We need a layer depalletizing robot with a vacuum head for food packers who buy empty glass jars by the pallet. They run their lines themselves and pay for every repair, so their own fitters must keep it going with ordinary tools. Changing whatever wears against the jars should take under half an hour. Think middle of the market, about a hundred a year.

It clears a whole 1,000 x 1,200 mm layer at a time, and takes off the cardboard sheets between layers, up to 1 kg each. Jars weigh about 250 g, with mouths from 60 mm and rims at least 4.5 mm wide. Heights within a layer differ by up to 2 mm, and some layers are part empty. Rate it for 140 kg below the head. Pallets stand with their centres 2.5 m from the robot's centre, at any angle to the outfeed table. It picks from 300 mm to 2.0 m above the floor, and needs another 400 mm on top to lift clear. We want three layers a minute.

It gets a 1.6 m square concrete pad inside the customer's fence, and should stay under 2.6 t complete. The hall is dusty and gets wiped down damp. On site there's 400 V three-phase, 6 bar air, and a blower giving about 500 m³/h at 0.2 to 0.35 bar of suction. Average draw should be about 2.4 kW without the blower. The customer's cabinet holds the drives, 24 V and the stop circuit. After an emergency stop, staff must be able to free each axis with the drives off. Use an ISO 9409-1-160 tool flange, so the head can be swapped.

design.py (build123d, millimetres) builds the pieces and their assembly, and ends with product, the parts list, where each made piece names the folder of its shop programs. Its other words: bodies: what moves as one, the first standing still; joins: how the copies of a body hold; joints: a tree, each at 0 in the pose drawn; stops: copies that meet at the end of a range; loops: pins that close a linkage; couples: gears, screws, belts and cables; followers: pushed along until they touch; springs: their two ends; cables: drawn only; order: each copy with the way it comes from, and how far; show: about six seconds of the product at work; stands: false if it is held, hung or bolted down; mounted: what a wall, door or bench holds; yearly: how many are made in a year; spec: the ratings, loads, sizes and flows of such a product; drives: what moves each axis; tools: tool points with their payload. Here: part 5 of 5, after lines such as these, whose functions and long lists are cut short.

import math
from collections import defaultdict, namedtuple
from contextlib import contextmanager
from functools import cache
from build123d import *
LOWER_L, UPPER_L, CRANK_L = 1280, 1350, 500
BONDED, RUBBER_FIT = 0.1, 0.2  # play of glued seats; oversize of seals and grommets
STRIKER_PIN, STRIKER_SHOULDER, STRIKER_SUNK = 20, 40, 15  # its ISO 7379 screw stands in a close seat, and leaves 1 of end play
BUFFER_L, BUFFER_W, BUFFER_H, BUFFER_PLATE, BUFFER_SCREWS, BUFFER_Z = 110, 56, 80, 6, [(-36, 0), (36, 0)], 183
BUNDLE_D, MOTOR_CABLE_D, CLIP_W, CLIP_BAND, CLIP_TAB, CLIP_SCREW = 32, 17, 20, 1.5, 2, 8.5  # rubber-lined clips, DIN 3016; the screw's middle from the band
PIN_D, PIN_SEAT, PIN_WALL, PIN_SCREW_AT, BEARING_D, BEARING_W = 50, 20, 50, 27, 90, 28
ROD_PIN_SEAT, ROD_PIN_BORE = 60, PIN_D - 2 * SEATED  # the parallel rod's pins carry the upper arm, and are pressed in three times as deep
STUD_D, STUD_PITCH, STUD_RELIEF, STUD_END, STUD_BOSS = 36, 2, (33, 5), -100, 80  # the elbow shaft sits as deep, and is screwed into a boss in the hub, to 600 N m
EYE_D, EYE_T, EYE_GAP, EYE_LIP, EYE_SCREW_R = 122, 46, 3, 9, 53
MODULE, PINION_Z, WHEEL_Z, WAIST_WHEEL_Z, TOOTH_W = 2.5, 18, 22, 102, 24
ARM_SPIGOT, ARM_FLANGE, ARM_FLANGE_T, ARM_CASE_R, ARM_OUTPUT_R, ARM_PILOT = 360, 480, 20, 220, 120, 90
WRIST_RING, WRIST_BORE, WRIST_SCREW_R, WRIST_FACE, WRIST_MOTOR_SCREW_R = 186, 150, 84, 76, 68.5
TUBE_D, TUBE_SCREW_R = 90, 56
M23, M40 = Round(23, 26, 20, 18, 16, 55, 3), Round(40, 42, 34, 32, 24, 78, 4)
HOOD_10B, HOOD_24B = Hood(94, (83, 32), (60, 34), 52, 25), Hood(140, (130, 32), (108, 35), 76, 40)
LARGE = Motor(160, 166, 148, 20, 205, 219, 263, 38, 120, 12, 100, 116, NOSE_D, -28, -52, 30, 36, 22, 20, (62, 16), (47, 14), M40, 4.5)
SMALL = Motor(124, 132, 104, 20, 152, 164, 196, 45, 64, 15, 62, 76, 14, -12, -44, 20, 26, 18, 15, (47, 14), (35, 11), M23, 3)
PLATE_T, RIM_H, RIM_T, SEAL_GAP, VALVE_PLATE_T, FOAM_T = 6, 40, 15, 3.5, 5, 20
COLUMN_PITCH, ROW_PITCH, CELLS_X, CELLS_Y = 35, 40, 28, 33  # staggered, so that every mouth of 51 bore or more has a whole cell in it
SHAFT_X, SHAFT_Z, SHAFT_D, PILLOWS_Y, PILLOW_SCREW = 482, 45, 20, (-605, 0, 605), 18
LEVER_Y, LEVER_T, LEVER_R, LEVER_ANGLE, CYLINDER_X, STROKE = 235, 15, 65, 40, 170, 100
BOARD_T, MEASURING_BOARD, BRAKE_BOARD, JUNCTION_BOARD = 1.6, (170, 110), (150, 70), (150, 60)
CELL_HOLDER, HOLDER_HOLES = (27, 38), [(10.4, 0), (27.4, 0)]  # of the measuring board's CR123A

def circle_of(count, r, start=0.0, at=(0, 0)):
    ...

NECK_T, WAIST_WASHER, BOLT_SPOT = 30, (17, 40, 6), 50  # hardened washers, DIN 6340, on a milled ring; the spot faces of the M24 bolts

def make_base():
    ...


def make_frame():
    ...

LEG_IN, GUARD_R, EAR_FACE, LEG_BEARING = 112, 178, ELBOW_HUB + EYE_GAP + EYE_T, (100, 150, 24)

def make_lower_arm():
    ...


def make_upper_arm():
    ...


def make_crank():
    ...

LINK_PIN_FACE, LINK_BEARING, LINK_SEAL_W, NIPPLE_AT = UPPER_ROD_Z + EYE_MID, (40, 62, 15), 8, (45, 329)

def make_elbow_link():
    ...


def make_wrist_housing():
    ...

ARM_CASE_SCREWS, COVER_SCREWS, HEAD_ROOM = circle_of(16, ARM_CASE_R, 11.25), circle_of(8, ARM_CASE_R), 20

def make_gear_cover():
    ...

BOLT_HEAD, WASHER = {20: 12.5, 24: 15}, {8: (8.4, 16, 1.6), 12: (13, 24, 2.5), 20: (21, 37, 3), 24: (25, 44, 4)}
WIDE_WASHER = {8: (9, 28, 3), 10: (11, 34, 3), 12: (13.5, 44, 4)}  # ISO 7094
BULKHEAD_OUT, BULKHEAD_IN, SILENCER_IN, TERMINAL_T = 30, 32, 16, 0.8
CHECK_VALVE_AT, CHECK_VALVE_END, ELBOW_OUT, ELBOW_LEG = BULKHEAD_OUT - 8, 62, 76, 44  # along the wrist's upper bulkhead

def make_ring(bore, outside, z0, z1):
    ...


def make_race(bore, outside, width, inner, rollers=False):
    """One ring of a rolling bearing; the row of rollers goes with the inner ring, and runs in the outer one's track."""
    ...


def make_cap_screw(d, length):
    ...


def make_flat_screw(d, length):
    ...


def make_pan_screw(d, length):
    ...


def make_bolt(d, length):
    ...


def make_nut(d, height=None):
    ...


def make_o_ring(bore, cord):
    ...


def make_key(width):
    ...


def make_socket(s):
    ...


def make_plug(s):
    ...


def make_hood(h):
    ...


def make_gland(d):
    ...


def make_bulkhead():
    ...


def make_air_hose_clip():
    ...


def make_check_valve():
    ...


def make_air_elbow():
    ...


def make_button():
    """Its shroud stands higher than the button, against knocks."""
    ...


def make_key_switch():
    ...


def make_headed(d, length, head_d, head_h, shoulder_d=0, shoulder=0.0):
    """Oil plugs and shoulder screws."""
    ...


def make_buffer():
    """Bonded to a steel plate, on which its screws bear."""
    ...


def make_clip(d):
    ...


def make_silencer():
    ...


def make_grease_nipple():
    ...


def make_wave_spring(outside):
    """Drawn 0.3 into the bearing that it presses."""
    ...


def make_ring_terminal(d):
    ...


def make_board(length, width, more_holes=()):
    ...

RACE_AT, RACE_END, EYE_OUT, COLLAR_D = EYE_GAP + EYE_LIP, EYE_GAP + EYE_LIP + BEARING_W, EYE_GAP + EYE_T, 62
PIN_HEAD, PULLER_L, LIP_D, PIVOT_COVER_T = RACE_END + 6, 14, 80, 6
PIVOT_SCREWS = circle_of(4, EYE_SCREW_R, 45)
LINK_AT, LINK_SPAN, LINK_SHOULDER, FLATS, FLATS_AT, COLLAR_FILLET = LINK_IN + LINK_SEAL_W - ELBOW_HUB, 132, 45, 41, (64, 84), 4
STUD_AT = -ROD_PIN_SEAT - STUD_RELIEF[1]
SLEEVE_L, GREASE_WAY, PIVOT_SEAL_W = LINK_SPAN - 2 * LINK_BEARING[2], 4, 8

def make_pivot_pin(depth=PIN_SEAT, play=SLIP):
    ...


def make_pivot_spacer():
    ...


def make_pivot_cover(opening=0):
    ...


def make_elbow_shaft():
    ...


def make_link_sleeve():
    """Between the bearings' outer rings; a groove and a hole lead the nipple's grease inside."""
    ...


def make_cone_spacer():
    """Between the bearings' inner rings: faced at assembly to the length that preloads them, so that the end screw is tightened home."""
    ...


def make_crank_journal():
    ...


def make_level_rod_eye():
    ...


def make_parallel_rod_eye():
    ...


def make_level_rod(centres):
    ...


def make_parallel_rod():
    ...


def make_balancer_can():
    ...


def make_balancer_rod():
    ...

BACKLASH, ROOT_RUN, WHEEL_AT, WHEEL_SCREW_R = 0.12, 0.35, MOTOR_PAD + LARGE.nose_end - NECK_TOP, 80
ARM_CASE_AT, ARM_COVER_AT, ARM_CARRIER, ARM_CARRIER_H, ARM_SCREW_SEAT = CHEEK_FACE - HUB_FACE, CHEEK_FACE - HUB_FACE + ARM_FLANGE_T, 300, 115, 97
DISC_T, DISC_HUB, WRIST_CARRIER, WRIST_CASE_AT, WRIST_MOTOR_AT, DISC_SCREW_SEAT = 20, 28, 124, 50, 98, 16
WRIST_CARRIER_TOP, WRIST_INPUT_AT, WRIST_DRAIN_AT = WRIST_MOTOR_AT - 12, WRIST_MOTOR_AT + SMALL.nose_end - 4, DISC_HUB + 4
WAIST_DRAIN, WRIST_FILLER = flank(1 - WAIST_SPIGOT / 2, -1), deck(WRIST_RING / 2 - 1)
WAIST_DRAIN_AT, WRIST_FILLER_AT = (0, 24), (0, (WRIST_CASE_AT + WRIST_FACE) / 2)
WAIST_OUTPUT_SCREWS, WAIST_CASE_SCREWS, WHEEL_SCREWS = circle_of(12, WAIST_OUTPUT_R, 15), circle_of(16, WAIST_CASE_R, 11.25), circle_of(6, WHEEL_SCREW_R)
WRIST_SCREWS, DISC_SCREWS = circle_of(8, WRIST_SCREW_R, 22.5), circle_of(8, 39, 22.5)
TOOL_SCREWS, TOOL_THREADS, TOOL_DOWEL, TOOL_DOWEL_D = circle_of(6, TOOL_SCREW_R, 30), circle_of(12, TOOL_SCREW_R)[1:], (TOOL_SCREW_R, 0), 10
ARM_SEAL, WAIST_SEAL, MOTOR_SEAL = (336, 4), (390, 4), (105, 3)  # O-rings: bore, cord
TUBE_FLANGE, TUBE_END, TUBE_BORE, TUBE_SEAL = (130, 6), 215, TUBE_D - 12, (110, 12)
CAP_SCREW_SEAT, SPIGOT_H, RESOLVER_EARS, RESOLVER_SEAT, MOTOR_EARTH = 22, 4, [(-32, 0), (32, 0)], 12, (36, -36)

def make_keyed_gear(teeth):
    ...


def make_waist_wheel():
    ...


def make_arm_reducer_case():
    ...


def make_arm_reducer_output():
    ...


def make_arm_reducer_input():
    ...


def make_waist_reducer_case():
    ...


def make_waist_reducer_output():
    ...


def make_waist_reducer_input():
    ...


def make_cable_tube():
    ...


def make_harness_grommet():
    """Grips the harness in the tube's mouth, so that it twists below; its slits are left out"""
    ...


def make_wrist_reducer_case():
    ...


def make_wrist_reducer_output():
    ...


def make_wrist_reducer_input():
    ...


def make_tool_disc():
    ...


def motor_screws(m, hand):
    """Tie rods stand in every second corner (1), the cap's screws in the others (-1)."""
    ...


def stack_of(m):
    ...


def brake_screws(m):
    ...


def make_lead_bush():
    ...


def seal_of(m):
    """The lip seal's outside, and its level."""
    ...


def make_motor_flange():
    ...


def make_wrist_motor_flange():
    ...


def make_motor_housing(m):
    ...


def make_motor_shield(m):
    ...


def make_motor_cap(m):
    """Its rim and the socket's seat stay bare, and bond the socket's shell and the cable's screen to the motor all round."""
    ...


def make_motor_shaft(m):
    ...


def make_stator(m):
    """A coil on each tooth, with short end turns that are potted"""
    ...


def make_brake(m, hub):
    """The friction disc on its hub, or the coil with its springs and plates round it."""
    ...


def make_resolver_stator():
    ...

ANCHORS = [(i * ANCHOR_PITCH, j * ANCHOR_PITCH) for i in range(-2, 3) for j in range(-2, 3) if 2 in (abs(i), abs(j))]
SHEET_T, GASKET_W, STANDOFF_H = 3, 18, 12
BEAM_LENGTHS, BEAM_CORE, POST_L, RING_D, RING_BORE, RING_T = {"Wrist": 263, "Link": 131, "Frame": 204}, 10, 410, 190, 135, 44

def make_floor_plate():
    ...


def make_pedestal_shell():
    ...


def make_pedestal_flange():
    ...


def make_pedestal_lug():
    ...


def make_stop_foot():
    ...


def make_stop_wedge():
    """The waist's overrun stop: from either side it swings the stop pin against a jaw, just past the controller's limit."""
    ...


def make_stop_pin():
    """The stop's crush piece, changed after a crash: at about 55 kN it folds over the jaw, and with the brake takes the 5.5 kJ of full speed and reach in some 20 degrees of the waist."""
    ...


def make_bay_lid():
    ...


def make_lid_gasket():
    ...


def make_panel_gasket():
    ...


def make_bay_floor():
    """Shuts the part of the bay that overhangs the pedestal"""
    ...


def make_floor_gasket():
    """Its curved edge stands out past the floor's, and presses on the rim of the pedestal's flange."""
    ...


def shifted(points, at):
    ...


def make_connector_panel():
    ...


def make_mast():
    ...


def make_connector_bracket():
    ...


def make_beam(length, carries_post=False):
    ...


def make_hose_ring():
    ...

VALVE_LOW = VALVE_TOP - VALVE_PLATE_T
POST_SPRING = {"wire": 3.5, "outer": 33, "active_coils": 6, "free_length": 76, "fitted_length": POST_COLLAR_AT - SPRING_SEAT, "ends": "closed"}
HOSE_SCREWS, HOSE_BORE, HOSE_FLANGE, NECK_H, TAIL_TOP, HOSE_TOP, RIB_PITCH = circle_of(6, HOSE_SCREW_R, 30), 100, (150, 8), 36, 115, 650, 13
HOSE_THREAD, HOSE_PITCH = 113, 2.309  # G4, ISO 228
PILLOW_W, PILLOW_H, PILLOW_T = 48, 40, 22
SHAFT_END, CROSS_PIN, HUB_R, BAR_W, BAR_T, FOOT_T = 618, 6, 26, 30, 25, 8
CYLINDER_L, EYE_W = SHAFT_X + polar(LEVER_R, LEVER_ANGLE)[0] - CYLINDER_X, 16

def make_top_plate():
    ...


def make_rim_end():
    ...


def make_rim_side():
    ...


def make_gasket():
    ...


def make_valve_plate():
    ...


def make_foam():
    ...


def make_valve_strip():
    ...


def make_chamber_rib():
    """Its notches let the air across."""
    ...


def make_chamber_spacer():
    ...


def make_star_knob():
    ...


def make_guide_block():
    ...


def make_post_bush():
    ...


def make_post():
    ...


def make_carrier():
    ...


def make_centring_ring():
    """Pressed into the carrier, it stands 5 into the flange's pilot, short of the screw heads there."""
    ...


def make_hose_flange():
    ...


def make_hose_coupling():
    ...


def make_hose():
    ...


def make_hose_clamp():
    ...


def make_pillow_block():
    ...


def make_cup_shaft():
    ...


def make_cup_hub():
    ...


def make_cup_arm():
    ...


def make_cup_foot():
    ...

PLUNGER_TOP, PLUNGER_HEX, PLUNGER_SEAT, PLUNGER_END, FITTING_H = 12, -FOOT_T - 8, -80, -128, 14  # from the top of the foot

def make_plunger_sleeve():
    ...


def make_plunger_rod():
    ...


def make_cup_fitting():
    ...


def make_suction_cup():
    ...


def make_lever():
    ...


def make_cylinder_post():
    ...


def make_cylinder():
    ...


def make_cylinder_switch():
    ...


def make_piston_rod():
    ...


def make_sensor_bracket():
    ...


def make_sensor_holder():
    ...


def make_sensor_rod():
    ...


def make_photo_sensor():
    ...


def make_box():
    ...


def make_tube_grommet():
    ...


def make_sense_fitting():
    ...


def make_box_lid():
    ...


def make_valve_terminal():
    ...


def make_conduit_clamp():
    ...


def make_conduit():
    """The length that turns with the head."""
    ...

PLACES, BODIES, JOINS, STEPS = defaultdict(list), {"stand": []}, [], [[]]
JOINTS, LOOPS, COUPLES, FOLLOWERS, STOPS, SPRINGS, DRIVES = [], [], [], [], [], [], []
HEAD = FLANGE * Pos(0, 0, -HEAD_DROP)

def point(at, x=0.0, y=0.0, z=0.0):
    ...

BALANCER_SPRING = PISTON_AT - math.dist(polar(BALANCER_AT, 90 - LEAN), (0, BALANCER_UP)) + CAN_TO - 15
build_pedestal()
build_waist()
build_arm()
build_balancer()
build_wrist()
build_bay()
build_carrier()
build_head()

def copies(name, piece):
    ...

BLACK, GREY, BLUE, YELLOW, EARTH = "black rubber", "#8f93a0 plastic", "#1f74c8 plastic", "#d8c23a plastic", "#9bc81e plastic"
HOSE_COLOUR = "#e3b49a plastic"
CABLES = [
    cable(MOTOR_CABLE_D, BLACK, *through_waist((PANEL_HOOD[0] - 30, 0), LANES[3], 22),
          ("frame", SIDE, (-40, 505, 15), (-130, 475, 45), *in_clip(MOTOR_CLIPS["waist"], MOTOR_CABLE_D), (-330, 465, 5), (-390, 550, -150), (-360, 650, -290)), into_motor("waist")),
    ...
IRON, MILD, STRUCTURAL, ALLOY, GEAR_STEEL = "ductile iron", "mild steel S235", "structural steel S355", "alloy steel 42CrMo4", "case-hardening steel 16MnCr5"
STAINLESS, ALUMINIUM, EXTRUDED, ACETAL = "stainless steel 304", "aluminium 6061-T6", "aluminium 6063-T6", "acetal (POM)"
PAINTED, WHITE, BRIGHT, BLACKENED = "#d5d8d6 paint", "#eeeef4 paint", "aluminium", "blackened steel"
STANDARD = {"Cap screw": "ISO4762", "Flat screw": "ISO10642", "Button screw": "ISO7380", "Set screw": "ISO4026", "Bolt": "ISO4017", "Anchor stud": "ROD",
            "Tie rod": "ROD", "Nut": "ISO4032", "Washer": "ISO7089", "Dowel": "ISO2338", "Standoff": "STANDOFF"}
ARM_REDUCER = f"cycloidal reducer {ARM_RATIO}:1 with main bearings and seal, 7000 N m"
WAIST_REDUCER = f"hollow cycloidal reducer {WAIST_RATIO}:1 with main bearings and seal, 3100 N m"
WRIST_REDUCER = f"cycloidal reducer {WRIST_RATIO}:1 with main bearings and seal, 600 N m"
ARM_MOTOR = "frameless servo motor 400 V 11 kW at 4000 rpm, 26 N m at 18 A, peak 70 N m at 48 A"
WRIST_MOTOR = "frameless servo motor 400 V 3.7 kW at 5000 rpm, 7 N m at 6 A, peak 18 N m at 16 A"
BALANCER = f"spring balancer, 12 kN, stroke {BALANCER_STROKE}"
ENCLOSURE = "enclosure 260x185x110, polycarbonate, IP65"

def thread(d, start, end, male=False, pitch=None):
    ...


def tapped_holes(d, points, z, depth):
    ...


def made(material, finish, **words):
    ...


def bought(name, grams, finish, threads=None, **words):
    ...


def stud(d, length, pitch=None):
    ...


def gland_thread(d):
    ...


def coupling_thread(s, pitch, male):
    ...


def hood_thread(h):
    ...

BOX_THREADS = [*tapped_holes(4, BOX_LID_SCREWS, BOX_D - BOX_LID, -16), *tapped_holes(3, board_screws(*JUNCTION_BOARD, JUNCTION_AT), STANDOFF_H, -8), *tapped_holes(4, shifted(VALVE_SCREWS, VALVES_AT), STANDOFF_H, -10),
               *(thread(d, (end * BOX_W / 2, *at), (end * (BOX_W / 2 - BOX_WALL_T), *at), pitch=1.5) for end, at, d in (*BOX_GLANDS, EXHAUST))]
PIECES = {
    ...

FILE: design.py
    "Elbow shaft": made(ALLOY, BLACKENED, threads=[thread(STUD_D, (0, 0, STUD_AT), (0, 0, STUD_END), True, STUD_PITCH)]),
    "Link sleeve": made(STRUCTURAL, BLACKENED),
    "Cone spacer": made(STRUCTURAL, BLACKENED),
    "Crank journal": made(ALLOY, BLACKENED),
    "Level rod eye": made(STRUCTURAL, PAINTED),
    "Parallel rod eye": made(STRUCTURAL, PAINTED),
    "Parallel rod": made(STRUCTURAL, PAINTED),
    "Lower level rod": made(STRUCTURAL, PAINTED),
    "Upper level rod": made(STRUCTURAL, PAINTED),
    "Pinion": made(GEAR_STEEL, "steel"),
    "Arm wheel": made(GEAR_STEEL, "steel"),
    "Waist wheel": made(GEAR_STEEL, "steel"),
    "Cable tube": made(ALUMINIUM, BRIGHT),
    "Tool disc": made("steel C45", BLACKENED, threads=tapped_holes(12, TOOL_THREADS[1::2], 0, DISC_T)),  # those that this head leaves free
    "Arm motor flange": made(ALUMINIUM, PAINTED, threads=tapped_holes(5, motor_screws(LARGE, 1), LARGE.front, -14)),
    "Wrist motor flange": made(ALUMINIUM, PAINTED, threads=tapped_holes(5, motor_screws(SMALL, 1), SMALL.front, -14)),
    "Arm motor housing": made(EXTRUDED, PAINTED),
    "Arm motor shield": made(ALUMINIUM, PAINTED),
    "Arm motor cap": made(ALUMINIUM, PAINTED),
    "Arm motor shaft": made(ALLOY, "steel"),
    "Wrist motor housing": made(EXTRUDED, PAINTED),
    "Wrist motor shield": made(ALUMINIUM, PAINTED),
    "Wrist motor cap": made(ALUMINIUM, PAINTED),
    "Wrist motor shaft": made(ALLOY, "steel"),
    "Mast": made(STAINLESS, "stainless steel"),
    "Connector bracket": made(MILD, "#86a0a0 paint"),
    "Wrist beam": made(EXTRUDED, BRIGHT),
    "Link beam": made(EXTRUDED, BRIGHT),
    "Frame beam": made(EXTRUDED, BRIGHT),
    "Hose post": made(EXTRUDED, BRIGHT),
    "Carrier": made(ALUMINIUM, BRIGHT),
    "Centring ring": made(STAINLESS, "stainless steel"),
    "Top plate": made(ALUMINIUM, BRIGHT),
    "Valve plate": made(ALUMINIUM, BRIGHT),
    "Guide block": made(ALUMINIUM, BRIGHT),
    "Post bush": made(ACETAL, "white plastic"),
    "Chamber spacer": made(ALUMINIUM, BRIGHT),
    "Chamber rib": made(ALUMINIUM, BRIGHT),
    "Hose flange": made(ALUMINIUM, BRIGHT),
    "Cup hub": made(ALUMINIUM, BRIGHT),
    "Cup arm": made(ALUMINIUM, BRIGHT),
    "Lever": made(ALUMINIUM, BRIGHT),
    "Cylinder post": made(ALUMINIUM, BRIGHT),
    "Rim end": made(EXTRUDED, BRIGHT),
    "Rim side": made(EXTRUDED, BRIGHT),
    "Gasket": made("foam", "black rubber"),
    "Foam": made("foam", "black rubber"),
    "Post": made(STAINLESS, "stainless steel"),
    "Cup shaft": made(STAINLESS, "stainless steel"),
    "Cup foot": made(STAINLESS, "stainless steel"),
    "Sensor bracket": made(STAINLESS, "stainless steel"),
    "Sensor holder": made(STAINLESS, "stainless steel"),
    "Sensor rod": made(STAINLESS, "stainless steel"),
    "Post spring": made("spring steel", "zinc steel"),
    "Arm reducer case": bought(ARM_REDUCER, 40000, PAINTED, tapped_holes(8, COVER_SCREWS, ARM_COVER_AT, -ARM_FLANGE_T)),
    "Arm reducer output": bought(ARM_REDUCER, 55000, "steel"),
    "Arm reducer input": bought(ARM_REDUCER, 1300, "steel", tapped_holes(8, [(0, 0)], ARM_COVER_AT + TOOTH_W - 0.5, -19)),
    "Waist reducer case": bought(WAIST_REDUCER, 45000, PAINTED, [thread(16, *(point(WAIST_DRAIN(*WAIST_DRAIN_AT).location, z=z) for z in (0, -20)))]),
    "Waist reducer output": bought(WAIST_REDUCER, 55000, "steel", tapped_holes(16, WAIST_OUTPUT_SCREWS, 0, 30)),
    "Waist reducer input": bought(WAIST_REDUCER, 6000, "steel", tapped_holes(8, WHEEL_SCREWS, WHEEL_AT, -15)),
    "Wrist reducer case": bought(WRIST_REDUCER, 4400, PAINTED, [*tapped_holes(5, circle_of(4, WRIST_MOTOR_SCREW_R, 45), WRIST_MOTOR_AT, -14),
                                                                thread(10, *(point(WRIST_FILLER(*WRIST_FILLER_AT).location, z=z) for z in (0, -14)))]),

    "Wrist reducer output": bought(WRIST_REDUCER, 4400, "steel", tapped_holes(10, DISC_SCREWS, DISC_HUB, 21) + tapped_holes(10, [(0, 0)], WRIST_DRAIN_AT, 14)),
    "Wrist reducer input": bought(WRIST_REDUCER, 100, "steel"),
    "Arm stator": bought(ARM_MOTOR, 8600, "copper"),
    "Arm rotor": bought(ARM_MOTOR, 6200, "steel"),
    "Arm brake": bought("spring-applied brake 24 V 18 W 60 N m", 1800, BLACKENED, tapped_holes(5, brake_screws(LARGE), LARGE.rear - SPIGOT_H, -16)),
    "Arm brake disc": bought("spring-applied brake 24 V 18 W 60 N m", 400, "steel"),
    "Waist brake": bought("spring-applied brake 24 V 18 W 30 N m", 1800, BLACKENED, tapped_holes(5, brake_screws(LARGE), LARGE.rear - SPIGOT_H, -16)),
    "Waist brake disc": bought("spring-applied brake 24 V 18 W 30 N m", 400, "steel"),
    "Arm wave spring": bought("wave spring washer for a 62 mm bearing, 0.5 thick, 250 N", 3, BLACKENED, material="spring steel", flexible=True),
    "Wrist wave spring": bought("wave spring washer for a 47 mm bearing, 0.5 thick, 150 N", 2, BLACKENED, material="spring steel", flexible=True),
    "Lead bush": bought("insulating bush 5x7x18, silicone", 1, "white plastic", material="silicone"),
    "Arm shaft seal": bought("lip seal 30x52x7 NBR", 15, BLACK, material="rubber NBR"),
    "Wrist stator": bought(WRIST_MOTOR, 2900, "copper"),
    "Wrist rotor": bought(WRIST_MOTOR, 1100, "steel"),
    "Wrist brake": bought("spring-applied brake 24 V 18 W 12 N m", 600, BLACKENED, tapped_holes(5, brake_screws(SMALL), SMALL.rear - SPIGOT_H, -16)),
    "Wrist brake disc": bought("spring-applied brake 24 V 18 W 12 N m", 160, "steel"),
    "Wrist shaft seal": bought("lip seal 20x37x7 NBR", 15, BLACK, material="rubber NBR"),
    "Resolver stator": bought("resolver size 21, 7 V 5 kHz", 160, "steel"),
    "Resolver rotor": bought("resolver size 21, 7 V 5 kHz", 70, "copper"),
    "Arm front bearing inner ring": bought("ball bearing 6206-2RS 30x62x16", 70, "steel"),
    "Arm front bearing outer ring": bought("ball bearing 6206-2RS 30x62x16", 130, "steel"),
    "Arm rear bearing inner ring": {"bought": "BEARING 6204"},
    "Arm rear bearing outer ring": {"bought": "BEARING 6204"},
    "Wrist front bearing inner ring": bought("ball bearing 6204-2RS 20x47x14", 40, "steel"),
    "Wrist front bearing outer ring": bought("ball bearing 6204-2RS 20x47x14", 70, "steel"),
    "Wrist rear bearing inner ring": {"bought": "BEARING 6202"},
    "Wrist rear bearing outer ring": {"bought": "BEARING 6202"},
    "Pivot bearing inner ring": bought("sealed spherical roller bearing 50x90x28", 250, "steel"),
    "Pivot bearing outer ring": bought("sealed spherical roller bearing 50x90x28", 450, "steel"),
    "Link bearing inner ring": bought("taper roller bearing 32908 40x62x15", 70, "steel"),
    "Link bearing outer ring": bought("taper roller bearing 32908 40x62x15", 90, "steel"),
    "Crank bearing inner ring": bought("ball bearing 6020-2RS 100x150x24", 480, "steel"),
    "Crank bearing outer ring": bought("ball bearing 6020-2RS 100x150x24", 770, "steel"),
    "Pivot seal": bought("lip seal 62x90x8 NBR", 45, BLACK, material="rubber NBR"),
    "Eye seal": bought("lip seal 62x80x8 NBR", 28, BLACK, material="rubber NBR"),
    "Link seal": bought("lip seal 45x62x7 NBR", 18, BLACK, material="rubber NBR"),
    "Grease nipple": bought("grease nipple DIN 71412 A M6", 3, "zinc steel", stud(6, 5.5)),
    "Tube seal": bought("lip seal 90x110x12 NBR", 55, BLACK, material="rubber NBR"),
    "Harness grommet": bought("slit grommet 78 for seven cables, NBR", 130, BLACK, material="rubber NBR"),
    "Tube grommet": bought("entry grommet for nine 6 mm tubes, NBR", 15, BLACK, material="rubber NBR"),
    "Ring terminal M4": bought("crimp ring terminal M4", 1, "tin"),
    "Ring terminal M6": bought("crimp ring terminal M6", 3, "tin"),
    "Sense fitting": bought("push-in fitting M5 for 6 mm tube, with seal", 5, "nickel", stud(5, 5)),
    "Link cap": bought("sealing cap 62x7 NBR", 25, BLACK, material="rubber NBR"),
    "Balancer can": bought(BALANCER, 24000, PAINTED, tapped_holes(5, PIVOT_SCREWS, EYE_OUT, -13)),
    "Balancer rod": bought(BALANCER, 11000, "chrome", tapped_holes(5, PIVOT_SCREWS, EYE_OUT, -13)),
    "Balancer spring": bought(BALANCER, 9000, BLACKENED),
    "Cover O-ring": {"bought": "ORING 336x4"},
    "Waist O-ring": {"bought": "ORING 390x4"},
    "Pilot O-ring": {"bought": "ORING 105x3"},
    "Key 6x20": bought("parallel key DIN 6885 A 6x6x20", 5, "steel"),
    "Key 5x20": bought("parallel key DIN 6885 A 5x5x20", 4, "steel"),
    "Wide washer M8": bought("washer ISO 7094 M8", 13, "zinc steel"),
    "Wide washer M10": bought("washer ISO 7094 M10", 19, "zinc steel"),
    "Wide washer M12": bought("washer ISO 7094 M12", 43, "zinc steel"),
    "Oil plug": bought("oil plug M16 with seal", 25, PAINTED, stud(16, 12)),
    "Oil plug M10": bought("oil plug M10 with seal", 8, "zinc steel", stud(10, 8)),
    "Buffer": bought(f"polyurethane block buffer {BUFFER_L}x{BUFFER_W}x{BUFFER_H} on a steel plate, 1300 J", 780, BLACK),
    "Harness clip": bought(f"rubber-lined clip DIN 3016, {BUNDLE_D} x {CLIP_W}", 35, "zinc steel"),
    "Cable clip": bought(f"rubber-lined clip DIN 3016, {MOTOR_CABLE_D} x {CLIP_W}", 22, "zinc steel"),
    "Hard washer M16": bought("hardened washer DIN 6340 M16", 48, BLACKENED),
    "Exhaust silencer": bought("bulkhead silencer M16x1.5 with seal, for 10 mm tube, 600 l/min", 30, "light grey plastic", gland_thread(16)),
    "Shoulder screw": bought("shoulder screw ISO 7379 8x16 M6", 14, BLACKENED, stud(6, 11)),
    "Stop screw": bought("shoulder screw ISO 7379 20x40 M16", 200, BLACKENED, stud(16, 22)),
    "Cable socket": bought("keyed M23 flange socket, 630 V 30 A", 45, "nickel", coupling_thread(M23, 1, True)),
    "Cable plug": bought("keyed M23 cable plug, 630 V 30 A", 90, "nickel", coupling_thread(M23, 1, False)),
    "Power socket": bought("keyed M40 flange socket, 630 V 70 A", 140, "nickel", coupling_thread(M40, 1.5, True)),
    "Power plug": bought("keyed M40 cable plug, 630 V 70 A", 320, "nickel", coupling_thread(M40, 1.5, False)),
    "Connector hood": bought("heavy-duty connector, size 10B, 18 poles and earth, 500 V 16 A", 260, "#77808a paint", hood_thread(HOOD_10B)),
    "Power hood": bought("heavy-duty connector, size 24B, 12 poles and earth, 1000 V 70 A", 620, "#77808a paint", hood_thread(HOOD_24B)),
    "Hood gland": bought("cable gland M25, nickel-plated brass", 70, "nickel", gland_thread(HOOD_10B.gland)),
    "Power gland": bought("cable gland M40, nickel-plated brass", 170, "nickel", gland_thread(HOOD_24B.gland)),
    "Box gland M25": bought("cable gland M25 with multi-hole seal, polyamide", 18, "light grey plastic", gland_thread(25)),
    "Box gland M16": bought("cable gland M16 with multi-hole seal, polyamide", 6, "light grey plastic", gland_thread(16)),
    "Air bulkhead": bought("air bulkhead fitting M16x1.5 for 13 mm hose, port M12x1.5", 60, "brass", [*stud(16, 16, 1.5), thread(12, (0, 0, BULKHEAD_OUT), (0, 0, BULKHEAD_OUT - 9), pitch=1.5)]),
    "Air hose clip": bought("worm-drive hose clip 10-16, stainless", 10, "stainless steel"),
    "Check valve": bought("air check valve M12x1.5, 10 bar, with seal", 70, "nickel",
                          [thread(12, (0, 0, BULKHEAD_OUT), (0, 0, CHECK_VALVE_AT), True, 1.5), thread(12, (0, 0, CHECK_VALVE_END), (0, 0, CHECK_VALVE_END - 9), pitch=1.5)]),
    "Air elbow": bought("swivelling push-in elbow M12x1.5 for 10 mm tube, with seal", 22, "black plastic", [thread(12, (0, 0, CHECK_VALVE_END), (0, 0, CHECK_VALVE_END - 8), True, 1.5)]),
    "Thin nut M16": {"bought": "ISO4035 M16x1.5"},
    "Thin nut M10": {"bought": "ISO4035 M10x0.75"},
    "Brake button": bought("shrouded push button M10x0.75, 24 V 2 A", 7, "black plastic", stud(10, 11, 0.75)),
    "Key switch": bought("key switch M16x1.5, 24 V 4 A", 25, "nickel", stud(16, 14, 1.5)),
    "Hose ring": bought("hose guide ring, 135 bore, M12 stud", 600, "black plastic", [thread(12, (0, -RING_D / 2, 0), (0, -RING_D / 2 - 22, 0), True)]),
    "Conduit clamp": bought("conduit holder, size 48", 110, "black plastic"),
    "Conduit": bought("corrugated polyurethane conduit, size 48", 220, "black plastic", material="TPU", flexible=True),
    "Box": bought(ENCLOSURE, 650, "#e8e9f0 plastic", BOX_THREADS),
    "Box lid": bought("lid for enclosure 260x185, polycarbonate", 300, "#e8e9f0 plastic"),
    "Valve terminal": bought("valve terminal 24 V 6 W: two 5/2 valves, two ejectors and a vacuum switch, ducted exhaust", 750, "dark grey plastic"),
    "Valve strip": bought(f"strip of {CELLS_Y} self-closing ball valves, {ROW_PITCH} pitch", 260, "light grey plastic"),
    "Star knob": bought("star knob 40, M8x20", 30, "black plastic", stud(8, 20)),
    "Hose coupling": bought("claw coupling G4 with seal and hose tail, aluminium", 1500, BRIGHT, [thread(HOSE_THREAD, (0, 0, 22), (0, 0, NECK_H), False, HOSE_PITCH)]),
    "Vacuum hose": bought("wire-ribbed polyurethane suction hose, 116 bore", 540, HOSE_COLOUR, material="TPU", flexible=True),
    "Hose clamp": bought("two-bolt hose clamp 115-125", 280, "zinc steel"),
    "Pillow block": bought("plastic pillow block bearing, 20 bore", 45, "black plastic"),
    "Pillow sleeve": bought("spacer sleeve 5.3x10x25", 11, "stainless steel"),
    "Shaft collar": bought("clamp collar 20x32x12", 45, "stainless steel"),
    "Plunger sleeve": bought("spring plunger M16x1.5 for suction cups, stroke 25", 40, "nickel", [thread(16, (0, 0, PLUNGER_TOP), (0, 0, -FOOT_T), True, 1.5)]),
    "Plunger rod": bought("spring plunger M16x1.5 for suction cups, stroke 25", 110, "nickel", tapped_holes(10, [(0, 0)], PLUNGER_END, 11)),
    "Plunger spring": bought("spring plunger M16x1.5 for suction cups, stroke 25", 10, "stainless steel"),
    "Cup fitting": bought("suction cup fitting M10", 15, "black plastic", [thread(10, (0, 0, 0), (0, 0, 9), True)]),
    "Suction cup": bought("bellows suction cup 33, polyurethane", 10, "#b4dc28 plastic", material="TPU"),
    "Cylinder": bought("pneumatic cylinder ISO 6432 25x100 with rod eye and magnet, 6 bar", 260, BRIGHT),
    "Piston rod": bought("pneumatic cylinder ISO 6432 25x100 with rod eye and magnet, 6 bar", 170, "stainless steel"),
    "Cylinder switch": bought("magnetic cylinder switch 24 V 10 mA, in its clip", 12, "black plastic", material="PA6"),
    "Photo sensor": bought("photoelectric distance sensor 24 V 30 mA", 40, "black plastic"),
    **{name: {"bought": f"{STANDARD[kind]} {size}"} for name in PLACES for kind, _, size in [name.rpartition(" ")] if kind in STANDARD},
}

if __name__ == "__main__":
    assembly = Compound(children=[
        *copies("Floor plate", make_floor_plate()),  # Floor plate
        *copies("Pedestal shell", make_pedestal_shell()),  # Pedestal shell
        *copies("Pedestal flange", make_pedestal_flange()),  # Pedestal flange
        *copies("Pedestal lug", make_pedestal_lug()),  # Pedestal lug
        *copies("Base", make_base()),  # Base
        *copies("Frame", make_frame()),  # Frame
        *copies("Lower arm", make_lower_arm()),  # Lower arm
        *copies("Crank", make_crank()),  # Crank
        *copies("Elbow link", make_elbow_link()),  # Elbow link
        *copies("Wrist housing", make_wrist_housing()),  # Wrist housing
        *copies("Upper arm", make_upper_arm()),  # Upper arm
        *copies("Gear cover", make_gear_cover()),  # Gear cover
        *copies("Stop foot", make_stop_foot()),  # Stop foot
        *copies("Stop wedge", make_stop_wedge()),  # Stop wedge
        *copies("Stop pin", make_stop_pin()),  # Stop pin
        *copies("Bay lid", make_bay_lid()),  # Bay lid
        *copies("Connector panel", make_connector_panel()),  # Connector panel
        *copies("Bay floor", make_bay_floor()),  # Bay floor
        *copies("Lid gasket", make_lid_gasket()),  # Lid gasket
        *copies("Panel gasket", make_panel_gasket()),  # Panel gasket
        *copies("Floor gasket", make_floor_gasket()),  # Floor gasket
        *copies("Measuring board", make_board(*MEASURING_BOARD, shifted(HOLDER_HOLES, CELL_HOLDER))),  # Measuring board
        *copies("Brake board", make_board(*BRAKE_BOARD)),  # Brake board
        *copies("Junction board", make_board(*JUNCTION_BOARD)),  # Junction board
        *copies("Pivot pin", make_pivot_pin()),  # Pivot pin
        *copies("Rod pin", make_pivot_pin(ROD_PIN_SEAT, 0)),  # Rod pin
        *copies("Pivot spacer", make_pivot_spacer()),  # Pivot spacer
        *copies("Pivot cover", make_pivot_cover()),  # Pivot cover
        *copies("Elbow cover", make_pivot_cover(LINK_SHOULDER + 2)),  # Elbow cover
        *copies("Elbow shaft", make_elbow_shaft()),  # Elbow shaft
        *copies("Link sleeve", make_link_sleeve()),  # Link sleeve
        *copies("Cone spacer", make_cone_spacer()),  # Cone spacer
        *copies("Crank journal", make_crank_journal()),  # Crank journal
        *copies("Level rod eye", make_level_rod_eye()),  # Level rod eye
        *copies("Parallel rod eye", make_parallel_rod_eye()),  # Parallel rod eye
        *copies("Parallel rod", make_parallel_rod()),  # Parallel rod
        *copies("Lower level rod", make_level_rod(LOWER_L)),  # Lower level rod
        *copies("Upper level rod", make_level_rod(UPPER_L)),  # Upper level rod
        *copies("Pinion", make_keyed_gear(PINION_Z)),  # Pinion
        *copies("Arm wheel", make_keyed_gear(WHEEL_Z)),  # Arm wheel
        *copies("Waist wheel", make_waist_wheel()),  # Waist wheel
        *copies("Cable tube", make_cable_tube()),  # Cable tube
        *copies("Tool disc", make_tool_disc()),  # Tool disc
        *copies("Arm motor flange", make_motor_flange()),  # Arm motor flange
        *copies("Wrist motor flange", make_wrist_motor_flange()),  # Wrist motor flange
        *copies("Arm motor housing", make_motor_housing(LARGE)),  # Arm motor housing
        *copies("Arm motor shield", make_motor_shield(LARGE)),  # Arm motor shield
        *copies("Arm motor cap", make_motor_cap(LARGE)),  # Arm motor cap
        *copies("Arm motor shaft", make_motor_shaft(LARGE)),  # Arm motor shaft
        *copies("Wrist motor housing", make_motor_housing(SMALL)),  # Wrist motor housing
        *copies("Wrist motor shield", make_motor_shield(SMALL)),  # Wrist motor shield
        *copies("Wrist motor cap", make_motor_cap(SMALL)),  # Wrist motor cap
        *copies("Wrist motor shaft", make_motor_shaft(SMALL)),  # Wrist motor shaft
        *copies("Mast", make_mast()),  # Mast
        *copies("Connector bracket", make_connector_bracket()),  # Connector bracket
        *copies("Wrist beam", make_beam(BEAM_LENGTHS["Wrist"])),  # Wrist beam
        *copies("Link beam", make_beam(BEAM_LENGTHS["Link"])),  # Link beam
        *copies("Frame beam", make_beam(BEAM_LENGTHS["Frame"], True)),  # Frame beam
        *copies("Hose post", make_beam(POST_L)),  # Hose post
        *copies("Carrier", make_carrier()),  # Carrier
        *copies("Centring ring", make_centring_ring()),  # Centring ring
        *copies("Top plate", make_top_plate()),  # Top plate
        *copies("Valve plate", make_valve_plate()),  # Valve plate
        *copies("Guide block", make_guide_block()),  # Guide block
        *copies("Post bush", make_post_bush()),  # Post bush
        *copies("Chamber spacer", make_chamber_spacer()),  # Chamber spacer
        *copies("Chamber rib", make_chamber_rib()),  # Chamber rib
        *copies("Hose flange", make_hose_flange()),  # Hose flange
        *copies("Cup hub", make_cup_hub()),  # Cup hub
        *copies("Cup arm", make_cup_arm()),  # Cup arm
        *copies("Lever", make_lever()),  # Lever
        *copies("Cylinder post", make_cylinder_post()),  # Cylinder post
        *copies("Rim end", make_rim_end()),  # Rim end
        *copies("Rim side", make_rim_side()),  # Rim side
        *copies("Gasket", make_gasket()),  # Gasket
        *copies("Foam", make_foam()),  # Foam
        *copies("Post", make_post()),  # Post
        *copies("Cup shaft", make_cup_shaft()),  # Cup shaft
        *copies("Cup foot", make_cup_foot()),  # Cup foot
        *copies("Sensor bracket", make_sensor_bracket()),  # Sensor bracket
        *copies("Sensor holder", make_sensor_holder()),  # Sensor holder
        *copies("Sensor rod", make_sensor_rod()),  # Sensor rod
        *copies("Post spring", make_ring(POST_SPRING["outer"] - 2 * POST_SPRING["wire"], POST_SPRING["outer"], 0, POST_SPRING["fitted_length"])),  # Post spring
        *copies("Arm reducer case", make_arm_reducer_case()),  # Arm reducer case
        *copies("Arm reducer output", make_arm_reducer_output()),  # Arm reducer output
        *copies("Arm reducer input", make_arm_reducer_input()),  # Arm reducer input
        *copies("Waist reducer case", make_waist_reducer_case()),  # Waist reducer case
        *copies("Waist reducer output", make_waist_reducer_output()),  # Waist reducer output
        *copies("Waist reducer input", make_waist_reducer_input()),  # Waist reducer input
        *copies("Wrist reducer case", make_wrist_reducer_case()),  # Wrist reducer case
        *copies("Wrist reducer output", make_wrist_reducer_output()),  # Wrist reducer output
        *copies("Wrist reducer input", make_wrist_reducer_input()),  # Wrist reducer input
        *copies("Arm stator", make_stator(LARGE)),  # Arm stator
        *copies("Arm rotor", make_ring(LARGE.rotor_seat, LARGE.bore - 1.4, *stack_of(LARGE))),  # Arm rotor
        *copies("Arm brake", make_brake(LARGE, False)),  # Arm brake
        *copies("Arm brake disc", make_brake(LARGE, True)),  # Arm brake disc
        *copies("Waist brake", make_brake(LARGE, False)),  # Waist brake
        *copies("Waist brake disc", make_brake(LARGE, True)),  # Waist brake disc
        *copies("Arm wave spring", make_wave_spring(LARGE.front_bearing[0])),  # Arm wave spring
        *copies("Wrist wave spring", make_wave_spring(SMALL.front_bearing[0])),  # Wrist wave spring
        *copies("Lead bush", make_lead_bush()),  # Lead bush
        *copies("Arm shaft seal", make_ring(LARGE.journal, seal_of(LARGE)[0] + RUBBER_FIT, 0, 7)),  # Arm shaft seal
        *copies("Wrist stator", make_stator(SMALL)),  # Wrist stator
        *copies("Wrist rotor", make_ring(SMALL.rotor_seat, SMALL.bore - 1.4, *stack_of(SMALL))),  # Wrist rotor
        *copies("Wrist brake", make_brake(SMALL, False)),  # Wrist brake
        *copies("Wrist brake disc", make_brake(SMALL, True)),  # Wrist brake disc
        *copies("Wrist shaft seal", make_ring(SMALL.journal, seal_of(SMALL)[0] + RUBBER_FIT, 0, 7)),  # Wrist shaft seal
        *copies("Resolver stator", make_resolver_stator()),  # Resolver stator
        *copies("Resolver rotor", make_ring(RESOLVER_SEAT, 30, 2, 19)),  # Resolver rotor
        *copies("Arm front bearing inner ring", make_race(LARGE.journal, *LARGE.front_bearing, True, True)),  # Arm front bearing inner ring
        *copies("Arm front bearing outer ring", make_race(LARGE.journal, *LARGE.front_bearing, False, True)),  # Arm front bearing outer ring
        *copies("Arm rear bearing inner ring", make_race(LARGE.rear_journal, *LARGE.rear_bearing, True)),  # Arm rear bearing inner ring
        *copies("Arm rear bearing outer ring", make_race(LARGE.rear_journal, *LARGE.rear_bearing, False)),  # Arm rear bearing outer ring
        *copies("Wrist front bearing inner ring", make_race(SMALL.journal, *SMALL.front_bearing, True, True)),  # Wrist front bearing inner ring
        *copies("Wrist front bearing outer ring", make_race(SMALL.journal, *SMALL.front_bearing, False, True)),  # Wrist front bearing outer ring
        *copies("Wrist rear bearing inner ring", make_race(SMALL.rear_journal, *SMALL.rear_bearing, True)),  # Wrist rear bearing inner ring
        *copies("Wrist rear bearing outer ring", make_race(SMALL.rear_journal, *SMALL.rear_bearing, False)),  # Wrist rear bearing outer ring
        *copies("Pivot bearing inner ring", make_race(PIN_D, BEARING_D, BEARING_W, True, True)),  # Pivot bearing inner ring
        *copies("Pivot bearing outer ring", make_race(PIN_D, BEARING_D, BEARING_W, False, True)),  # Pivot bearing outer ring
        *copies("Link bearing inner ring", make_race(*LINK_BEARING, True, True)),  # Link bearing inner ring
        *copies("Link bearing outer ring", make_race(*LINK_BEARING, False, True)),  # Link bearing outer ring
        *copies("Crank bearing inner ring", make_race(*LEG_BEARING, True, True)),  # Crank bearing inner ring
        *copies("Crank bearing outer ring", make_race(*LEG_BEARING, False, True)),  # Crank bearing outer ring
        *copies("Pivot seal", make_ring(COLLAR_D, BEARING_D + RUBBER_FIT, EYE_GAP, EYE_GAP + PIVOT_SEAL_W)),  # Pivot seal
        *copies("Eye seal", make_ring(COLLAR_D, LIP_D + RUBBER_FIT, EYE_GAP, EYE_GAP + PIVOT_SEAL_W)),  # Eye seal
        *copies("Link seal", make_ring(LINK_SHOULDER, LINK_BEARING[1] + RUBBER_FIT, 0, LINK_SEAL_W - 1)),  # Link seal
        *copies("Grease nipple", make_grease_nipple()),  # Grease nipple
        *copies("Tube seal", make_ring(TUBE_D - 0.1, TUBE_SEAL[0] + RUBBER_FIT, 0, TUBE_SEAL[1])),  # Tube seal
        *copies("Harness grommet", make_harness_grommet()),  # Harness grommet
        *copies("Tube grommet", make_tube_grommet()),  # Tube grommet
        *copies("Ring terminal M4", make_ring_terminal(4)),  # Ring terminal M4
        *copies("Ring terminal M6", make_ring_terminal(6)),  # Ring terminal M6
        *copies("Sense fitting", make_sense_fitting()),  # Sense fitting
        *copies("Link cap", make_ring(0, LINK_BEARING[1] + RUBBER_FIT, 0, 7)),  # Link cap
        *copies("Balancer can", make_balancer_can()),  # Balancer can
        *copies("Balancer rod", make_balancer_rod()),  # Balancer rod
        *copies("Balancer spring", make_ring(118, 150, 0, BALANCER_SPRING)),  # Balancer spring
        *copies("Cover O-ring", make_o_ring(*ARM_SEAL)),  # Cover O-ring
        *copies("Waist O-ring", make_o_ring(*WAIST_SEAL)),  # Waist O-ring
        *copies("Pilot O-ring", make_o_ring(*MOTOR_SEAL)),  # Pilot O-ring
        *copies("Key 6x20", make_key(6)),  # Key 6x20
        *copies("Key 5x20", make_key(5)),  # Key 5x20
        *copies("Wide washer M8", make_ring(*WIDE_WASHER[8][:2], 0, WIDE_WASHER[8][2])),  # Wide washer M8
        *copies("Wide washer M10", make_ring(*WIDE_WASHER[10][:2], 0, WIDE_WASHER[10][2])),  # Wide washer M10
        *copies("Wide washer M12", make_ring(*WIDE_WASHER[12][:2], 0, WIDE_WASHER[12][2])),  # Wide washer M12
        *copies("Oil plug", make_headed(16, 12, 22, 4)),  # Oil plug
        *copies("Oil plug M10", make_headed(10, 8, 14, 3)),  # Oil plug M10
        *copies("Buffer", make_buffer()),  # Buffer
        *copies("Harness clip", make_clip(BUNDLE_D)),  # Harness clip
        *copies("Cable clip", make_clip(MOTOR_CABLE_D)),  # Cable clip
        *copies("Hard washer M16", make_ring(*WAIST_WASHER[:2], 0, WAIST_WASHER[2])),  # Hard washer M16
        *copies("Exhaust silencer", make_silencer()),  # Exhaust silencer
        *copies("Shoulder screw", make_headed(6, 11, 13, 5.5, 8, EYE_W + 0.2)),  # Shoulder screw
        *copies("Stop screw", make_headed(16, 22, 30, 14, STRIKER_PIN, STRIKER_SHOULDER)),  # Stop screw
        *copies("Cable socket", make_socket(M23)),  # Cable socket
        *copies("Cable plug", make_plug(M23)),  # Cable plug
        *copies("Power socket", make_socket(M40)),  # Power socket
        *copies("Power plug", make_plug(M40)),  # Power plug
        *copies("Connector hood", make_hood(HOOD_10B)),  # Connector hood
        *copies("Power hood", make_hood(HOOD_24B)),  # Power hood
        *copies("Hood gland", make_gland(HOOD_10B.gland)),  # Hood gland
        *copies("Power gland", make_gland(HOOD_24B.gland)),  # Power gland
        *copies("Box gland M25", make_gland(25)),  # Box gland M25
        *copies("Box gland M16", make_gland(16)),  # Box gland M16
        *copies("Air bulkhead", make_bulkhead()),  # Air bulkhead
        *copies("Air hose clip", make_air_hose_clip()),  # Air hose clip
        *copies("Check valve", make_check_valve()),  # Check valve
        *copies("Air elbow", make_air_elbow()),  # Air elbow
        *copies("Thin nut M16", make_nut(16, 8)),  # Thin nut M16
        *copies("Thin nut M10", make_nut(10, 5)),  # Thin nut M10
        *copies("Brake button", make_button()),  # Brake button
        *copies("Key switch", make_key_switch()),  # Key switch
        *copies("Hose ring", make_hose_ring()),  # Hose ring
        *copies("Conduit clamp", make_conduit_clamp()),  # Conduit clamp
        *copies("Conduit", make_conduit()),  # Conduit
        *copies("Box", make_box()),  # Box
        *copies("Box lid", make_box_lid()),  # Box lid
        *copies("Valve terminal", make_valve_terminal()),  # Valve terminal
        *copies("Valve strip", make_valve_strip()),  # Valve strip
        *copies("Star knob", make_star_knob()),  # Star knob
        *copies("Hose coupling", make_hose_coupling()),  # Hose coupling
        *copies("Vacuum hose", make_hose()),  # Vacuum hose
        *copies("Hose clamp", make_hose_clamp()),  # Hose clamp
        *copies("Pillow block", make_pillow_block()),  # Pillow block
        *copies("Pillow sleeve", make_ring(5.3, 10, 0, SHAFT_Z - PILLOW_H / 2)),  # Pillow sleeve
        *copies("Shaft collar", make_ring(SHAFT_D, 32, 0, 12)),  # Shaft collar
        *copies("Plunger sleeve", make_plunger_sleeve()),  # Plunger sleeve
        *copies("Plunger rod", make_plunger_rod()),  # Plunger rod
        *copies("Plunger spring", make_ring(14, 18, 0, PLUNGER_HEX - PLUNGER_SEAT)),  # Plunger spring
        *copies("Cup fitting", make_cup_fitting()),  # Cup fitting
        *copies("Suction cup", make_suction_cup()),  # Suction cup
        *copies("Cylinder", make_cylinder()),  # Cylinder
        *copies("Piston rod", make_piston_rod()),  # Piston rod
        *copies("Cylinder switch", make_cylinder_switch()),  # Cylinder switch
        *copies("Photo sensor", make_photo_sensor()),  # Photo sensor
        *copies("Anchor stud M20x55", make_ring(0, 20, -55, 0)),  # Anchor stud M20x55
        *copies("Bolt M20x50", make_bolt(20, 50)),  # Bolt M20x50
        *copies("Bolt M24x80", make_bolt(24, 80)),  # Bolt M24x80
        *copies("Button screw M5x16", make_pan_screw(5, 16)),  # Button screw M5x16
        *copies("Button screw M6x16", make_pan_screw(6, 16)),  # Button screw M6x16
        *copies("Cap screw M3x8", make_cap_screw(3, 8)),  # Cap screw M3x8
        *copies("Cap screw M3x10", make_cap_screw(3, 10)),  # Cap screw M3x10
        *copies("Cap screw M3x25", make_cap_screw(3, 25)),  # Cap screw M3x25
        *copies("Cap screw M4x6", make_cap_screw(4, 6)),  # Cap screw M4x6
        *copies("Cap screw M4x10", make_cap_screw(4, 10)),  # Cap screw M4x10
        *copies("Cap screw M4x12", make_cap_screw(4, 12)),  # Cap screw M4x12
        *copies("Cap screw M4x20", make_cap_screw(4, 20)),  # Cap screw M4x20
        *copies("Cap screw M4x25", make_cap_screw(4, 25)),  # Cap screw M4x25
        *copies("Cap screw M4x30", make_cap_screw(4, 30)),  # Cap screw M4x30
        *copies("Cap screw M5x16", make_cap_screw(5, 16)),  # Cap screw M5x16
        *copies("Cap screw M5x30", make_cap_screw(5, 30)),  # Cap screw M5x30
        *copies("Cap screw M5x80", make_cap_screw(5, 80)),  # Cap screw M5x80
        *copies("Cap screw M6x12", make_cap_screw(6, 12)),  # Cap screw M6x12
        *copies("Cap screw M6x16", make_cap_screw(6, 16)),  # Cap screw M6x16
        *copies("Cap screw M6x20", make_cap_screw(6, 20)),  # Cap screw M6x20
        *copies("Cap screw M6x35", make_cap_screw(6, 35)),  # Cap screw M6x35
        *copies("Cap screw M6x100", make_cap_screw(6, 100)),  # Cap screw M6x100
        *copies("Cap screw M8x16", make_cap_screw(8, 16)),  # Cap screw M8x16
        *copies("Cap screw M8x20", make_cap_screw(8, 20)),  # Cap screw M8x20
        *copies("Cap screw M8x30", make_cap_screw(8, 30)),  # Cap screw M8x30
        *copies("Cap screw M8x40", make_cap_screw(8, 40)),  # Cap screw M8x40
        *copies("Cap screw M10x25", make_cap_screw(10, 25)),  # Cap screw M10x25
        *copies("Cap screw M10x30", make_cap_screw(10, 30)),  # Cap screw M10x30
        *copies("Cap screw M10x35", make_cap_screw(10, 35)),  # Cap screw M10x35
        *copies("Cap screw M12x25", make_cap_screw(12, 25)),  # Cap screw M12x25
        *copies("Cap screw M12x35", make_cap_screw(12, 35)),  # Cap screw M12x35
        *copies("Cap screw M12x40", make_cap_screw(12, 40)),  # Cap screw M12x40
        *copies("Cap screw M12x45", make_cap_screw(12, 45)),  # Cap screw M12x45
        *copies("Cap screw M12x55", make_cap_screw(12, 55)),  # Cap screw M12x55
        *copies("Cap screw M12x60", make_cap_screw(12, 60)),  # Cap screw M12x60
        *copies("Cap screw M12x70", make_cap_screw(12, 70)),  # Cap screw M12x70
        *copies("Cap screw M16x45", make_cap_screw(16, 45)),  # Cap screw M16x45
        *copies("Cap screw M16x60", make_cap_screw(16, 60)),  # Cap screw M16x60
        *copies("Cap screw M16x80", make_cap_screw(16, 80)),  # Cap screw M16x80
        *copies("Cap screw M16x120", make_cap_screw(16, 120)),  # Cap screw M16x120
        *copies("Cap screw M16x130", make_cap_screw(16, 130)),  # Cap screw M16x130
        *copies("Cap screw M16x180", make_cap_screw(16, 180)),  # Cap screw M16x180
        *copies("Dowel 6x50", make_ring(0, 6, 0, 50)),  # Dowel 6x50
        *copies("Dowel 10x24", make_ring(0, 10, 0, 24)),  # Dowel 10x24
        *copies("Dowel 20x40", make_ring(0, 20, 0, 40)),  # Dowel 20x40
        *copies("Flat screw M5x25", make_flat_screw(5, 25)),  # Flat screw M5x25
        *copies("Flat screw M6x16", make_flat_screw(6, 16)),  # Flat screw M6x16
        *copies("Flat screw M8x35", make_flat_screw(8, 35)),  # Flat screw M8x35
        *copies("Nut M4", make_nut(4)),  # Nut M4
        *copies("Nut M5", make_nut(5)),  # Nut M5
        *copies("Nut M6", make_nut(6)),  # Nut M6
        *copies("Nut M12", make_nut(12)),  # Nut M12
        *copies("Nut M16", make_nut(16)),  # Nut M16
        *copies("Nut M20", make_nut(20)),  # Nut M20
        *copies("Set screw M8x12", make_ring(0, 8, -12, 0)),  # Set screw M8x12

        *copies("Standoff M3x12", make_ring(3, 4.2, 0, STANDOFF_H)),  # Standoff M3x12
        *copies("Tie rod M5x160", make_ring(0, 5, -160, 0)),  # Tie rod M5x160
        *copies("Tie rod M5x215", make_ring(0, 5, -215, 0)),  # Tie rod M5x215
        *copies("Washer M8", make_ring(*WASHER[8][:2], 0, WASHER[8][2])),  # Washer M8
        *copies("Washer M12", make_ring(*WASHER[12][:2], 0, WASHER[12][2])),  # Washer M12
        *copies("Washer M20", make_ring(*WASHER[20][:2], 0, WASHER[20][2])),  # Washer M20
        *copies("Washer M24", make_ring(*WASHER[24][:2], 0, WASHER[24][2])),  # Washer M24
    ])

product = {
    "name": "Layer depalletizing robot with vacuum head",
    "yearly": 100,
    "pieces": {name: words if "bought" in words else {"folder": name.lower().replace(" ", "_"), **words} for name, words in PIECES.items()},
    "bodies": BODIES,
    "joins": JOINS,
    "joints": JOINTS,
    "stops": STOPS,
    "loops": LOOPS,
    "couples": COUPLES,
    "followers": FOLLOWERS,
    "springs": SPRINGS,
    "drives": DRIVES,
    "tools": [{"on": "Foam-1", "at": point(HEAD, z=VALVE_LOW - FOAM_T), "payload_kg": 140}],  # the arm's 250 kg, less the head
    "cables": CABLES,
    "order": STEPS[0],
    "show": [{"move": {"right stroke": -STROKE, "left stroke": -STROKE, "waist": -50, "tool": 50, "shoulder": 20, "crank": 25}, "seconds": 1.4},
             {"move": {"shoulder": 32, "crank": 62, "float": 15}, "seconds": 1.0},
             {"move": {"shoulder": 15, "crank": 25, "float": 0}, "seconds": 1.0},
             {"move": {"waist": 45, "tool": 45}, "seconds": 1.3},
             {"move": {"shoulder": 24, "crank": 48}, "seconds": 0.7},
             {"move": {"right stroke": 0, "left stroke": 0, "waist": 0, "tool": 0, "shoulder": 0, "crank": 0}, "seconds": 1.3}],
    "stands": False,
    "mounted": ["Floor plate-1", *(f"Anchor stud M20x55-{k + 1}" for k in range(len(ANCHORS)))],
    "spec": {"grams": (1650 + 570 + 110) * 1000, "volts": 400, "watts": 2400},
}
